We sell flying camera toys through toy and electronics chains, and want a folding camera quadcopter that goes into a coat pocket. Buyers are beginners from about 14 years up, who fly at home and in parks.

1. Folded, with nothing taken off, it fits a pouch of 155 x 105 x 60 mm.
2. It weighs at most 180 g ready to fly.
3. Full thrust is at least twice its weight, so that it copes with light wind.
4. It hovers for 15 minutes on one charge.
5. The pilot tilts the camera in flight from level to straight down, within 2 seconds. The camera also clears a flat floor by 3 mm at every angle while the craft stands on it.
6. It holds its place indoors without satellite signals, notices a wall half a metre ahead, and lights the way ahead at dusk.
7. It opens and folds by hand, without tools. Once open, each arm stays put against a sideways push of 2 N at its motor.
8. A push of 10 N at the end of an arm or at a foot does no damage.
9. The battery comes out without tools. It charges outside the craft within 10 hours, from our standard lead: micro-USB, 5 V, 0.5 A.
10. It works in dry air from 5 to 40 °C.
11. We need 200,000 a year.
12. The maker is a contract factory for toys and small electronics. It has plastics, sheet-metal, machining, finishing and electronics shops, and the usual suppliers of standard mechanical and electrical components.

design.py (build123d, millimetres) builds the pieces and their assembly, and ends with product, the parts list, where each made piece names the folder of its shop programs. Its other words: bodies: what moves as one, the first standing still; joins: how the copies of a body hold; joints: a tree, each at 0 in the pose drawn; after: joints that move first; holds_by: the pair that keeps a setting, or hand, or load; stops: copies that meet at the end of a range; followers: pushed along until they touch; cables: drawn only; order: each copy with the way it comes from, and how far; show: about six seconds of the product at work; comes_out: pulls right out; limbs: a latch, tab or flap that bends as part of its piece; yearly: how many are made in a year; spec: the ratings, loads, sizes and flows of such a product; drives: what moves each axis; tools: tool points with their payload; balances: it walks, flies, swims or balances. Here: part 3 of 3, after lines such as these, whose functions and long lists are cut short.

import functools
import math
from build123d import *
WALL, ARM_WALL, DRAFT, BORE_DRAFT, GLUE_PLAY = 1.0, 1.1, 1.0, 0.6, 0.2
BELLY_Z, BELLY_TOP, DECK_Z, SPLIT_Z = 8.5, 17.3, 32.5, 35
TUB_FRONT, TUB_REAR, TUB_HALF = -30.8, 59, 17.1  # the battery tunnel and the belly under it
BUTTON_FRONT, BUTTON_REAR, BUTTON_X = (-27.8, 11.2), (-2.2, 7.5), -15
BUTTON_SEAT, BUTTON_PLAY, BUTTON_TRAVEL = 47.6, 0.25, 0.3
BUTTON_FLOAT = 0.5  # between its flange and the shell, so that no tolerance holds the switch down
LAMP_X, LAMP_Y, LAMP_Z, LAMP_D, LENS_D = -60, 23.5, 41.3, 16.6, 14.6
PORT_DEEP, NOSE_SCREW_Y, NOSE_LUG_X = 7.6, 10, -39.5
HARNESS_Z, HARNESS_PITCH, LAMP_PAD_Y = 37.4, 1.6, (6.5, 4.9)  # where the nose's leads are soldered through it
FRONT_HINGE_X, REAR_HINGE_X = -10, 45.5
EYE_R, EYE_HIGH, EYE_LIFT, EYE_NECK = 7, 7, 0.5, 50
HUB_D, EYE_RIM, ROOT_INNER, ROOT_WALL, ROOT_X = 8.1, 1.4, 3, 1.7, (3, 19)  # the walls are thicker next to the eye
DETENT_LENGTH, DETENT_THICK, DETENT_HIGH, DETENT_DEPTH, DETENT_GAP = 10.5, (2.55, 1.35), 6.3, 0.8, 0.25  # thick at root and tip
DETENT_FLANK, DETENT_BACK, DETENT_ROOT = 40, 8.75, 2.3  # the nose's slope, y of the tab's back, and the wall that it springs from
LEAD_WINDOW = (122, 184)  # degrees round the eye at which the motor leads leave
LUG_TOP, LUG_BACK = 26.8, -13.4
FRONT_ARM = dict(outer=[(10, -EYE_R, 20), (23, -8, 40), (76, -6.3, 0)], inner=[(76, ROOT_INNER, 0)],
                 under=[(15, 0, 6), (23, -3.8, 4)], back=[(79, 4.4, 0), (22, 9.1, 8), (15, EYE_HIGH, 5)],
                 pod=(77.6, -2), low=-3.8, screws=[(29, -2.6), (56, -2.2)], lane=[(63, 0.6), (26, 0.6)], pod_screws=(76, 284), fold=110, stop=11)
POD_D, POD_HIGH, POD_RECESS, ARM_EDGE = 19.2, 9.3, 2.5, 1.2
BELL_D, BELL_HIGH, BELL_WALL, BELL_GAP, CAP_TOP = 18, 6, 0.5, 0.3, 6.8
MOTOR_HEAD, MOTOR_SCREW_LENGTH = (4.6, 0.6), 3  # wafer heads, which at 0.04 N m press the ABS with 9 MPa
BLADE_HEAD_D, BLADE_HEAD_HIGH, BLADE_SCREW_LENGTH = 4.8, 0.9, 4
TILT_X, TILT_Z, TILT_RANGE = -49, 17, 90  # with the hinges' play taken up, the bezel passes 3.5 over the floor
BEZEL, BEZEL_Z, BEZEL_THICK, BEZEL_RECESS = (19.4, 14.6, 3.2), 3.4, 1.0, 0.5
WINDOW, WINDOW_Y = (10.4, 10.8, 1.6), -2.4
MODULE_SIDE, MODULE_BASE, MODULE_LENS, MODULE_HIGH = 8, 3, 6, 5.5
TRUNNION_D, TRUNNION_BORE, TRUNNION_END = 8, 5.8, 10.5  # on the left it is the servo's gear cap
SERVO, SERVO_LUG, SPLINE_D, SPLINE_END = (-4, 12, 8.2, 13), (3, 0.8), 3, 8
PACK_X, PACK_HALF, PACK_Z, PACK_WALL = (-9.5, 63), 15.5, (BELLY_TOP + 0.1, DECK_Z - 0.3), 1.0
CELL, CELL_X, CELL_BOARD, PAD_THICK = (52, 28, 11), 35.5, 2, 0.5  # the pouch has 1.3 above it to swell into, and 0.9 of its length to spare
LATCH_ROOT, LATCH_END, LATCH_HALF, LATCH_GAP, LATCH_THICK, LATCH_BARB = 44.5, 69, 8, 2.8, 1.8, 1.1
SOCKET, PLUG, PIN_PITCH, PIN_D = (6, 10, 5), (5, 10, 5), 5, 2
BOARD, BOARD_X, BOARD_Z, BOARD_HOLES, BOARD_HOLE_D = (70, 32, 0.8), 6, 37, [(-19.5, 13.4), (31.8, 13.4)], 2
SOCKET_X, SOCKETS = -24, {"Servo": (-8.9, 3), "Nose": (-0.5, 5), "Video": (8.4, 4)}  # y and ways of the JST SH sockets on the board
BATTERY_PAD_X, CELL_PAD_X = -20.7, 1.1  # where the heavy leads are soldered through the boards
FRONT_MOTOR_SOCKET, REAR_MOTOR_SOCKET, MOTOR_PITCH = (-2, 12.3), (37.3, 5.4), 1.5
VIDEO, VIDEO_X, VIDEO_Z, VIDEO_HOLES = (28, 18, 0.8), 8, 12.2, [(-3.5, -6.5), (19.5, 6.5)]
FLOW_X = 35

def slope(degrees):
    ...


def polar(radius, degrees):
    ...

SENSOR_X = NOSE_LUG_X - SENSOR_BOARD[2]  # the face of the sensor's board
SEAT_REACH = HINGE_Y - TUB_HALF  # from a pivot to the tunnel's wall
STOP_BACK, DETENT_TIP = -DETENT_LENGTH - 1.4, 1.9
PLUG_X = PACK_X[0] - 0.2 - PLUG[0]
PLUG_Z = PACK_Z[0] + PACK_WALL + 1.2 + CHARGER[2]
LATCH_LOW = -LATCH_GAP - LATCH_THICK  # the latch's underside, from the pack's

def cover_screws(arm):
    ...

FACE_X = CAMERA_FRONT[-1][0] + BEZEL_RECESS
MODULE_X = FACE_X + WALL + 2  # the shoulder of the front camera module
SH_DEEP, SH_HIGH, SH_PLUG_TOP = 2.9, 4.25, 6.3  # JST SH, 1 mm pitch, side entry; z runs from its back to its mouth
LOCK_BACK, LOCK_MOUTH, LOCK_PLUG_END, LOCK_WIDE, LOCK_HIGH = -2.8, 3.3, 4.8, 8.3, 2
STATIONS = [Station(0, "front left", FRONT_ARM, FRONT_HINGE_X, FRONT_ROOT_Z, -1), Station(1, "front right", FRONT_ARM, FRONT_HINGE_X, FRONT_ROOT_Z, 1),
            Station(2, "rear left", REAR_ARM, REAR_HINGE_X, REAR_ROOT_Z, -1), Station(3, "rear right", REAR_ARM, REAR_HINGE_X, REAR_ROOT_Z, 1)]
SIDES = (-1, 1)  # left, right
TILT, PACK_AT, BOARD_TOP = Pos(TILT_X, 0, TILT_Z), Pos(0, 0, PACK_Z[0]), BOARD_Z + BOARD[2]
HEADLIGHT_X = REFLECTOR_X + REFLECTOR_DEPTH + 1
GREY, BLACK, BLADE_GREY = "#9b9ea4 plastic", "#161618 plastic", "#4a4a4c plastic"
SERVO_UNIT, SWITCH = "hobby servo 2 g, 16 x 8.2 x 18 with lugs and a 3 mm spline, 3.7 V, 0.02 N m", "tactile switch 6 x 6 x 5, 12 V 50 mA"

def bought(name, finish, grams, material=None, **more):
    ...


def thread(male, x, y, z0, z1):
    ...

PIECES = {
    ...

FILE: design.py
    # No liquid thread lock, which would craze the ABS
    "Motor screw": bought("wafer-head cross screw M1.6x3, with a dry nylon locking patch", "nickel",
                          0.11, "steel", threads=[thread(True, 0, 0, 0, -MOTOR_SCREW_LENGTH)]),
    "Blade screw": bought("wafer-head cross screw M1.6x4, nickel plated, with a dry nylon locking patch", "nickel",
                          0.15, "steel", threads=[thread(True, 0, 0, 0, -BLADE_SCREW_LENGTH)]),
    **{name: {"bought": "TAPPING 1.4x4"} for name in ("Cover screw", "Cheek screw", "Camera screw", "Module screw")},
    **{name: {"bought": "TAPPING 1.7x5"} for name in ("Pivot screw", "Shell screw", "Board screw")},
    **{name: {"bought": "TAPPING 1.7x6.5"} for name in ("Belly screw", "Nose screw")},
    "Headlight": {"bought": "LED 5"},
    "Obstacle sensor": bought("infrared receiver IRM-H638T, 38 kHz, with daylight filter, 2.7 to 5.5 V", BLACK, 0.1),
    "Infrared emitter": bought("infrared LED 3 mm, 940 nm, 1.3 V 100 mA", "clear", 0.1),
    "Emitter sleeve": bought("black heat-shrink sleeving 4.5 / 1.5 mm", "black rubber", 0.04, "polyolefin"),
    "Servo case": bought(SERVO_UNIT, BLACK, 1.8), "Servo output": bought(SERVO_UNIT, "white plastic", 0.2),
    "Servo horn": bought("single-arm horn 8 mm for a 3 mm spline", "white plastic", 0.06),
    "Camera module": bought("MIPI camera module 720p, 8 x 8 mm, on a 12-way micro-coaxial lead with plug, 2.8 V 0.15 W", BLACK, 0.5),
    "Video module": bought("Wi-Fi video and optical-flow module 2.4 GHz, 3.7 V 1 W", "#1c4f9c plastic", 2.2),
    "Switch body": bought(SWITCH, BLACK, 0.2), "Switch plunger": bought(SWITCH, BLACK, 0.03),
    **{f"{name} {part}": bought(f"JST SH {part}, {ways} ways, 1 A", "white plastic", 0.08)
       for name, (_, ways) in SOCKETS.items() for part in ("socket", "plug")},
    "Motor socket": bought("Molex Pico-Lock 1.5 header 504050-0391, 3 ways, 3.5 A rms", BLACK, 0.13),
    "Motor plug": bought("Molex Pico-Lock 1.5 housing 504051-0301 with contacts, 3 ways, 3.5 A rms", BLACK, 0.07),
    "Battery plug": bought("battery connector, keyed plug, 2 gold pins of 2 mm, 20 A", BLACK, 0.6),
    "Battery socket": bought("battery connector, socket, 2 gold sleeves of 2 mm, 20 A", BLACK, 0.6),
    "Cell": bought("lithium-polymer cell 112852, 3.7 V 1800 mAh 10C, with protection circuit and its own thermistor", "aluminium", 33),
    "Barometer foam": bought("open-cell foam cap 4 x 4 x 3 with a self-adhesive rim", BLACK, 0.01, "foam"),
    "Cell pad": bought("double-sided foam tape 28 x 20 x 0.5", "white plastic", 0.1, "foam"),
}

X, Y, Z, NOT_X, NOT_Y, NOT_Z = [1, 0, 0], [0, 1, 0], [0, 0, 1], [-1, 0, 0], [0, -1, 0], [0, 0, -1]
BLADE_NAMES = ("outer blade", "inner blade")
SPREAD = {f"{s.name} {name}": round(way * s.hand * 90 - swing, 1) for s in STATIONS
          for name, way, swing in zip(BLADE_NAMES, (1, -1), s.swings)}  # from parked to flying


def xyz(point):
    return [round(v, 3) for v in (point.position if isinstance(point, Location) else point)]


# ======================================================================== leads
MOTOR_LEAD, POWER_LEAD, SIGNAL_LEAD, CAMERA_LEAD, BEND = 0.8, 1.8, 0.6, 1.2, 3.3  # diameters, and a bend's radius in diameters


def run(body, d, *corners):
    """Points and directions of a lead that runs from corner to corner and rounds each."""
    corners = [Vector(c) for c in corners]
    ways = [(b - a).normalized() for a, b in zip(corners, corners[1:])]
    marks = [(corners[0], ways[0])]
    for corner, a, b in zip(corners[1:], ways, ways[1:]):
        reach = max(BEND * d * slope(a.get_angle(b) / 2), 0.8)
        marks += [(corner - a * reach, a), (corner + b * reach, b)]
    return [[body, xyz(point), xyz(way)] for point, way in marks + [(corners[-1], ways[-1])]]


def lead(d, colour, through):
    return {"d": d, "finish": f"{colour} rubber", "through": through}


def motor_lead(s, n):
    """From the winding along the arm, round the hub and up through the eye; then a free loop to its plug, which the rear ones reach up their ducts."""
    (x, y), low, body = s.arm["pod"], s.arm["low"], f"{s.name} arm"
    at, r = lambda *point: s.on(*point).position, (HUB_D / 2 + EYE_R - EYE_RIM) / 2
    deep, high, leaves = low + 3.1 + 0.85 * n, 2 + 0.85 * n, LEAD_WINDOW[0] + 10 + 15 * n
    way = run(body, MOTOR_LEAD, at(x - 5.5, y + n - 1, low + POD_HIGH + BELL_GAP), at(x - 5.5, y + n - 1, deep),
              *(at(u, v, deep) for u, v in s.arm["lane"]), at(14, -r, high), at(0, -r, high))
    way += [[body, xyz(at(*polar(r, a), high)), xyz(at(*polar(1, a - 90), 0) - at(0, 0, 0))] for a in (240, leaves + 42)]
    way += [[body, xyz(at(*polar(r, leaves), z)), Z] for z in (high + 3.5, EYE_HIGH + 0.8)]
    pin = lambda out: (s.socket * Pos(LOCK_PLUG_END + out, (n - 1) * MOTOR_PITCH, LOCK_HIGH / 2)).position
    if not s.rear:
        over = pin(2.7) + Vector(0, 0, 5.6 + 0.85 * n)
        return way + run("body", MOTOR_LEAD, (FRONT_HINGE_X + 1.5, over.Y, over.Z), over, pin(2.7), pin(0))
    turn = pin(4.2 - s.side * (n - 1))
    return way + run("body", MOTOR_LEAD, (turn.X, s.side * (TUB_HALF + 1.7), LUG_TOP - 2), (turn.X, s.side * (TUB_HALF + 0.75), DECK_Z + 0.5),
                     (turn.X, s.side * (TUB_HALF - 0.3), turn.Z), turn, pin(0))


def plug_lead(name, n, *corners):
    """A lead from way n of a plug on the main board."""
    y, ways = SOCKETS[name]
    return run("body", SIGNAL_LEAD, (SOCKET_X - SH_PLUG_TOP, y + n - (ways - 1) / 2, PIN_Z), *corners)


def hatch_lead(name, n, x, y, *corners):
    """One that turns back round the board's edge and drops through the hatch."""
    pin = SOCKETS[name][0] + n - (SOCKETS[name][1] - 1) / 2
    return plug_lead(name, n, (LOOP_X, pin, PIN_Z), (LOOP_X, pin, UNDER_Z), (x, y, UNDER_Z), (x, y, DECK_Z - 3.5), *corners)


def harness_y(n):
    """Where way n of the nose plug is soldered to the sensor's board."""
    return (n - (SOCKETS["Nose"][1] - 1) / 2) * HARNESS_PITCH


def lamp_lead(side, n):
    """From the sensor's board to a headlight; n = 0 is its outer leg."""
    pad, y, x = side * LAMP_PAD_Y[n], side * (LAMP_Y + 1.25 - 2.5 * n), HEADLIGHT_X + 4
    return run("body", SIGNAL_LEAD, (SENSOR_X, pad, HARNESS_Z), (SENSOR_X - 2.2 - n, pad, HARNESS_Z), (SENSOR_X - 2.2 - n, side * 15, HARNESS_Z + n),
               (x + 2.2 + n, side * 19, LAMP_Z - 1), (x + 2.2 + n, y, LAMP_Z), (x, y, LAMP_Z))


PIN_Z, UNDER_Z, LOOP_X, NOTCH_Y, VIDEO_IN = BOARD_TOP + 1.6, BOARD_Z - 1.7, -33, 15.2, (VIDEO_X - 13.25, VIDEO_Z + VIDEO[2] + 1)
COLOURS = ("black", "red", "white", "yellow", "blue")
POLES_OF, PLUG_MID, CELL_MID = ((-1, "red"), (1, "black")), PLUG_Z + PLUG[2] / 2, PLUG_Z + 7.5

# Supply: VBAT, the cell's 3.7 V, 5 A in hover and 16 A at most, through the pack's 20 A fuse, the battery plug and two leads of 0.75 mm2. It feeds the
#   four speed controllers and a regulator for +3V0 (0.2 A); and, through a 1.1 A resettable fuse and a switching transistor, VSYS (3.7 V, 0.6 A),
#   which is all that the 1 A plugs and thin leads of servo, nose and video module carry. The fuse lies on the bridges' warm board, and is rated for that.
# Charging: the pack's micro-USB socket, 5 V 0.28 A, through its own charger; two leads of 0.75 mm2 join the cell to that board.
# Rotors: each has three half bridges and a controller on the main board, and three FEP leads of 0.14 mm2 on a keyed plug: 4 A from the cell at most,
#   which is 3.3 A rms in a lead. The crimped contacts are drawn through the arm's eye, and then click into the plug. No brake, no encoder.
#   The controllers start softly, so that the blades swing out at low speed, and shut off when the back voltage fails.
# Camera tilt: the servo's own driver and potentiometer, on three leads from the servo plug (ground, VSYS, pulse).
# Nose: five leads from the nose plug to the sensor's board (ground, VSYS, echo, the emitters' return, the headlights' return), and two from there to
#   each headlight. One transistor switches the headlights, another sends bursts of 38 kHz through the two infrared emitters; the receiver between
#   them pulls echo low when a wall within about a metre throws them back. Motion sensor, barometer and radio are on the main board.
# Cameras: each on its own micro-coaxial lead (MIPI lanes, clock, I2C and rails) to the video module, which has four leads to the video plug
#   (ground, VSYS, serial in and out). The plugs at the module's own sockets aren't drawn
# Stop: the flight controller cuts the bridges on command, stall or tilt, and at the power button, which also drops VSYS. Pulling the pack isolates all.
CABLES = [
    *(lead(MOTOR_LEAD, colour, motor_lead(s, n)) for s in STATIONS for n, colour in enumerate(COLOURS[:3])),
    *(lead(POWER_LEAD, colour, run("body", POWER_LEAD, (PLUG_X, s * PIN_PITCH / 2, PLUG_MID),
                                   *((BATTERY_PAD_X, s * PIN_PITCH / 2, z) for z in (PLUG_MID, BOARD_Z)))) for s, colour in POLES_OF),
    *(lead(POWER_LEAD, colour, run("battery", POWER_LEAD, (CELL_X - CELL[0] / 2 - CELL_BOARD, s * PIN_PITCH / 2, CELL_MID),
                                   *((CELL_PAD_X, s * PIN_PITCH / 2, z) for z in (CELL_MID, PLUG_Z)))) for s, colour in POLES_OF),
    *(lead(SIGNAL_LEAD, colour, plug_lead("Nose", n, (LOOP_X, SOCKETS["Nose"][0] + n - 2, PIN_Z),
                                          *((x, harness_y(n), HARNESS_Z) for x in (NOSE_LUG_X + 2, NOSE_LUG_X)))) for n, colour in enumerate(COLOURS)),
    *(lead(SIGNAL_LEAD, colour, lamp_lead(s, n)) for s in SIDES for n, colour in enumerate(("red", "black"))),
    *(lead(SIGNAL_LEAD, colour, hatch_lead("Servo", n, -28.2, 0.9 * n - 6.7, (-28.2, 0.65 * n - NOTCH_Y, TILT_Z + 1.2),
                                           *((TILT_X + x, 0.65 * n - y, TILT_Z + 1.2) for x, y in ((15.6, NOTCH_Y), (15.6, 23), (SERVO[1], 23)))))
      for n, colour in enumerate(COLOURS[:3])),
    *(lead(SIGNAL_LEAD, colour, hatch_lead("Video", n, -26.5, 4 + 0.8 * n, (-26.5, 0.8 * n - 4.5, BELLY_TOP + 0.7),
                                           *((x, 0.8 * n - 4.5, VIDEO_IN[1]) for x in (-26.5, VIDEO_IN[0])))) for n, colour in enumerate(COLOURS[:4])),
    lead(CAMERA_LEAD, "black",
         run("camera", CAMERA_LEAD, (TILT_X + MODULE_X + MODULE_BASE, WINDOW_Y - 2, TILT_Z + 0.6), (TILT_X, WINDOW_Y - 2, TILT_Z), (TILT_X, 3, TILT_Z))
         + run("body", CAMERA_LEAD, (TILT_X, TRUNNION_END, TILT_Z), (TILT_X, 17.5, TILT_Z), (TILT_X + 13.5, NOTCH_Y - 0.5, TILT_Z + 1.25),
               (-20, NOTCH_Y - 0.5, TILT_Z + 1.25), (-12, 5, VIDEO_IN[1]), (VIDEO_IN[0], 5, VIDEO_IN[1]))),
    lead(CAMERA_LEAD, "black", run("body", CAMERA_LEAD, *((x, -1, VIDEO_IN[1] + 0.1) for x in (FLOW_X - MODULE_SIDE / 2 + 0.5, VIDEO_X + 12.75)))),
]


# ======================================================================== how it moves and goes together
def put(copies, way=None, travel=20):
    return {"put": [copies] if isinstance(copies, str) else copies, **({"from": way, "travel": travel} if way else {})}


def numbered(piece, count):
    return [f"{piece}-{n + 1}" for n in range(count)]


def cover_screw_copies(s):
    last = sum(len(cover_screws(other.arm)) for other in STATIONS[:s.number + 1])
    return numbered("Cover screw", last)[-len(cover_screws(s.arm)):]


def fixed_part(s):
    return s.copies("Motor base", "Motor stator", "Motor winding") + s.copies("Motor bearing", each=2)


def turning_part(s):
    return s.copies("Motor bell", "Motor magnets", "Motor cap", "Motor shaft", "Motor clip")


def seat_of(s):
    return "Belly-1" if s.rear else "Chassis-1"


def station_bodies(s):
    return {f"{s.name} arm": [s.shell, s.cover, *cover_screw_copies(s), *s.copies("Motor screw", each=3), *fixed_part(s)],
            f"{s.name} rotor": turning_part(s) + s.copies("Blade screw", each=2),
            **{f"{s.name} {name}": [copy] for name, copy in zip(BLADE_NAMES, s.blade_copies)}}


def station_joints(s):
    """The arm is opened by hand, the rotor is driven, and its blades fly out by themselves."""
    # A blade has no stop: it swings until it meets its twin. Its range is from parked on one side to parked on the other
    arm, rotor, outward = f"{s.name} arm", f"{s.name} rotor", [0, 0, -s.hand]
    first = {f"{s.name.replace('rear', 'front')} fold": FRONT_ARM["fold"]} if s.rear else {}
    opened = {**first, f"{s.name} fold": s.arm["fold"]}
    return [{"name": f"{s.name} fold", "type": "hinge", "on": "body", "moves": arm, "at": xyz(s.hinge), "axis": outward,
             "range": [0, s.arm["fold"]], "after": first, "lifted": True, "holds_by": [seat_of(s), s.shell]},
            {"name": rotor, "type": "hinge", "on": arm, "moves": rotor, "at": xyz(s.motor), "axis": outward, "after": opened},
            *({"name": f"{s.name} {name}", "type": "hinge", "on": rotor, "moves": f"{s.name} {name}", "at": xyz(place), "axis": Z,
               "range": sorted((0, 2 * SPREAD[f"{s.name} {name}"])), "after": opened, "holds_by": "load"} for name, place in zip(BLADE_NAMES, s.posts))]


def detent(s):
    """The springy tab: unbent while the arm is folded, bent by 2 degrees while it is open, and by 4.4 on the way. Its range is the room that it has."""
    corners = [xyz(s.on(-DETENT_LENGTH, EYE_R - 1.4, -EYE_LIFT - WALL - 0.1)), xyz(s.on(DETENT_TIP + 0.5, SEAT_REACH - 0.5, DETENT_HIGH + 0.2))]
    return {"name": f"{s.name} detent", "of": seat_of(s), "box": [list(map(end, *corners)) for end in (min, max)],
            "at": xyz(s.on(-DETENT_LENGTH, DETENT_BACK - DETENT_THICK[0] / 2, 0)), "axis": [0, 0, s.hand], "range": [0, 5.2]}


def blade_steps(s):
    return [*(put(copy, Z, 15) for copy in s.blade_copies[::-1]), put(s.copies("Blade screw", each=2), Z, 10)]


def arm_group(s):
    return {"group": f"{s.name} arm",
            "steps": [put(s.shell), put(fixed_part(s) + turning_part(s), Z), put(s.copies("Motor screw", each=3), NOT_Z, 12), put(s.cover, NOT_Z),
                      put(cover_screw_copies(s), NOT_Z, 30), *(blade_steps(s) if s.rear else [])]}


CAMERA_COPIES = ["Camera front-1", "Camera back-1", *numbered("Camera screw", 2), "Bezel-1", "Camera window-1", "Camera module-1",
                 "Servo output-1", "Servo horn-1"]
LATCH_LIFT, TOP_RPM = 6.5, 10500  # on a full cell; the craft hovers at 6800 in front and 5600 behind
ORDER = [
    put("Chassis-1"),
    *({"group": f"lamp {n}", "steps": [put(f"Reflector-{n}"), put(f"Headlight-{n}", X, 15)]} for n in (1, 2)),
    {"group": "sensor", "steps": [put("Sensor board-1"), *(put(copies, NOT_X, 10) for copies in (
        "Obstacle sensor-1", numbered("Infrared emitter", 2), numbered("Emitter sleeve", 2)))]},
    {"group": "nose", "steps": [put("Nose-1"), put(["@lamp 1"], NOT_X, 25), put(["@lamp 2"], NOT_X, 25), put(numbered("Lamp lens", 2), NOT_X, 10),
                                put("Port insert-1", NOT_X), put("@sensor", X, 15)]},
    put("@nose", NOT_X, 30), put(numbered("Nose screw", 2), X, 12),
    {"group": "board", "steps": [put("Main board-1"), put(["Switch body-1", "Switch plunger-1"], Z, 10),
                                 put([f"{name} socket-1" for name in SOCKETS] + numbered("Motor socket", 4), Z, 10), put("Barometer foam-1", Z, 10)]},
    # As the battery plug rises into its notch, its leads' ends pass up through the board; they are soldered there last, from above
    put("@board", Z), put(numbered("Board screw", 4), Z, 15), put("Battery plug-1", NOT_Z, 15),
    {"group": "left cheek", "steps": [put("Drum left-1"), put(["Servo case-1", "Servo output-1"], NOT_Y, 25),
                                      put("Cheek left-1", NOT_Y), put(numbered("Cheek screw", 2), Y, 15)]},
    {"group": "right cheek", "steps": [put("Drum right-1"), put("Cheek right-1", Y), put(numbered("Cheek screw", 4)[2:], NOT_Y, 15)]},
    {"group": "camera back", "steps": [put("Camera back-1"), put("Servo horn-1", NOT_X, 12)]},
    {"group": "camera", "steps": [put("Camera front-1"), put("Camera module-1", X), put("Bezel-1", NOT_X, 10),
                                  put("Camera window-1", NOT_X, 10), put("@camera back", X),
                                  put(numbered("Camera screw", 2), X), put("@left cheek", NOT_Y, 30), put("@right cheek", Y, 30)]},
    put("@camera", NOT_Z, 30),
    *(arm_group(s) for s in STATIONS),
    {"group": "belly", "steps": [put("Belly-1"), put("Camera module-2", Z, 15), put("Video module-1", Z, 15),
                                 put(numbered("Module screw", 2), Z, 15), *(put(f"@{s.name} arm", Z) for s in STATIONS[2:])]},
    put("@belly", NOT_Z, 40), put(numbered("Pivot screw", 4)[2:] + numbered("Belly screw", 2), NOT_Z),
    *(put(f"@{s.name} arm", Z, 50) for s in STATIONS[:2]),
    # Every lead is now in the craft, and is plugged into the open board from above
    {"put": [f"{name} plug-1" for name in SOCKETS], "path": [[-3.3, 0, 0], [0, 0, 15]]},
    *({"put": s.copies("Motor plug"), "path": [[*(round(v, 1) for v in polar(4.1, s.facing)), 0], [0, 0, 15]]} for s in STATIONS),
    put("Power button-1", Z, 15), put("Top shell-1", Z, 30), put(numbered("Shell screw", 4), NOT_Z, 40),
    # The rear arms are swung open while the front pivots' screws are driven
    put(numbered("Pivot screw", 2), NOT_Z, 40),
    *(step for s in STATIONS[:2] for step in blade_steps(s)),
    {"group": "charger", "steps": [put("Charging board-1"), put("Battery socket-1", Z, 10)]},
    {"group": "battery", "steps": [put("Battery lid-1"), put("Cell pad-1", Z, 10), put("Cell-1", Z, 15), put("@charger", Z), put("Battery case-1", Z)]},
    put("@battery", X, 80),
]
spun = lambda turns: {f"{s.name} rotor": 360 * turns for s in STATIONS}

product = {
    "name": "Folding camera quadcopter",
    "yearly": 200000,
    "balances": True,
    "pieces": PIECES,
    "bodies": {"body": ["Chassis-1"], **{name: copies for s in STATIONS for name, copies in station_bodies(s).items()},
               "camera": CAMERA_COPIES, "button": ["Power button-1", "Switch plunger-1"],
               "battery": ["Battery case-1", "Battery lid-1", "Cell pad-1", "Cell-1", "Charging board-1", "Battery socket-1"]},
    "joins": [
        *(join for n in (1, 2) for join in ([f"Lamp lens-{n}", "Nose-1", "glue"], [f"Headlight-{n}", f"Reflector-{n}", "glue"])),
        ["Port insert-1", "Nose-1", "glue"], ["Obstacle sensor-1", "Sensor board-1", "solder"], ["Camera module-2", "Belly-1", "glue"],
        *(join for n in (1, 2) for join in ([f"Infrared emitter-{n}", "Sensor board-1", "solder"], [f"Emitter sleeve-{n}", f"Infrared emitter-{n}", "press"])),
        ["Servo horn-1", "Servo output-1", "press"],
        *(join for n in (1, 2, 3, 4) for join in ([f"Motor socket-{n}", "Main board-1", "solder"], [f"Motor plug-{n}", f"Motor socket-{n}", "press"])),
        *([copy, "Camera front-1", "glue"] for copy in ("Bezel-1", "Camera window-1", "Camera module-1")),
        ["Switch body-1", "Main board-1", "solder"], ["Barometer foam-1", "Main board-1", "glue"],
        *(join for name in SOCKETS for join in ([f"{name} socket-1", "Main board-1", "solder"], [f"{name} plug-1", f"{name} socket-1", "press"])),
        ["Battery socket-1", "Charging board-1", "solder"], ["Cell pad-1", "Battery lid-1", "glue"], ["Cell-1", "Cell pad-1", "glue"],
        ["Battery case-1", "Battery lid-1", "weld"],  # ultrasonic; the ridge on the case's rim, which melts away, isn't drawn
    ],
    "joints": [
        *(joint for s in STATIONS for joint in station_joints(s)),
        {"name": "camera tilt", "type": "hinge", "on": "body", "moves": "camera", "at": xyz(TILT), "axis": NOT_Y, "range": [0, TILT_RANGE]},
        # Below 0 the button floats alone and the plunger stays in its switch; here the two are one body
        {"name": "power button", "type": "slide", "on": "body", "moves": "button", "at": [BUTTON_X, 0, BUTTON_SEAT],
         "axis": NOT_Z, "range": [-BUTTON_FLOAT, BUTTON_TRAVEL]},
        # At 0 the case stands on the bulkhead's ribs, with 0.2 left between socket and plug, and as much at the barb
        {"name": "battery", "type": "slide", "on": "body", "moves": "battery", "at": [PACK_X[1], 0, PLUG_MID],
         "axis": X, "range": [0, PACK_X[1] - PACK_X[0]], "comes_out": True,
         "after": {"battery latch": LATCH_LIFT}, "holds_by": ["Battery lid-1", "Belly-1"]},
    ],
    "stops": [*({"joint": f"{s.name} fold", "at": end, "between": [s.shell, seat_of(s)]} for s in STATIONS for end in (0, s.arm["fold"])),
              {"joint": "power button", "at": -BUTTON_FLOAT, "between": ["Power button-1", "Top shell-1"]},
              {"joint": "power button", "at": BUTTON_TRAVEL, "between": ["Switch plunger-1", "Switch body-1"]},
              {"joint": "battery", "at": 0, "between": ["Battery case-1", "Chassis-1"]}],
    "limbs": [*map(detent, STATIONS),
              {"name": "battery latch", "of": "Battery lid-1",
               "box": [[LATCH_ROOT + 0.6, -LATCH_HALF - 0.4, LATCH_LOW - 2], [LATCH_END + 1, LATCH_HALF + 0.4, -LATCH_GAP / 2]],
               "at": [LATCH_ROOT + 0.6, 0, PACK_Z[0] + LATCH_LOW + LATCH_THICK / 2], "axis": NOT_Y, "range": [0, LATCH_LIFT]}],
    "followers": [{"joint": f"{s.name} detent", "between": [seat_of(s), s.shell], "toward": -1} for s in STATIONS],
    # A motor gives 0.00265 N m an ampere: 0.0095 at its 4 A, less 0.4 A for its own losses
    "drives": [*({"joint": f"{s.name} rotor", "by": s.copies("Motor stator", "Motor bell"), "rated": 0.005, "peak": 0.0095, "speed": TOP_RPM * 6}
                 for s in STATIONS),
               {"joint": "camera tilt", "by": ["Servo case-1", "Servo output-1"], "rated": 0.01, "peak": 0.02, "speed": 60}],
    "tools": [{"on": "Camera window-1", "at": [TILT_X + FACE_X - BEZEL_THICK, WINDOW_Y, TILT_Z + BEZEL_Z], "payload_kg": 0}],
    "cables": CABLES,
    "order": ORDER,
    "show": [
        {"move": {f"{s.name} fold": s.arm["fold"] for s in STATIONS[:2]}, "seconds": 1},
        {"move": {f"{s.name} fold": s.arm["fold"] for s in STATIONS[2:]}, "seconds": 1},
        {"move": {"power button": BUTTON_TRAVEL}, "seconds": 0.2}, {"move": {"power button": 0}, "light": True, "seconds": 0.2},
        {"move": {**spun(1), **SPREAD}, "seconds": 0.9},
        {"move": {**spun(5), "camera tilt": TILT_RANGE}, "seconds": 1.5, "steady": True},
        {"move": {**spun(9), "camera tilt": 0}, "seconds": 1.5, "steady": True},
    ],
    "spec": {"grams": 140, "volts": 3.7, "watts": 19, "run_hours": 0.25,
             "loads": [{"on": s.copies("Motor base")[0], "newtons": 1.1, "way": Z} for s in STATIONS]},  # a rotor's full thrust
}
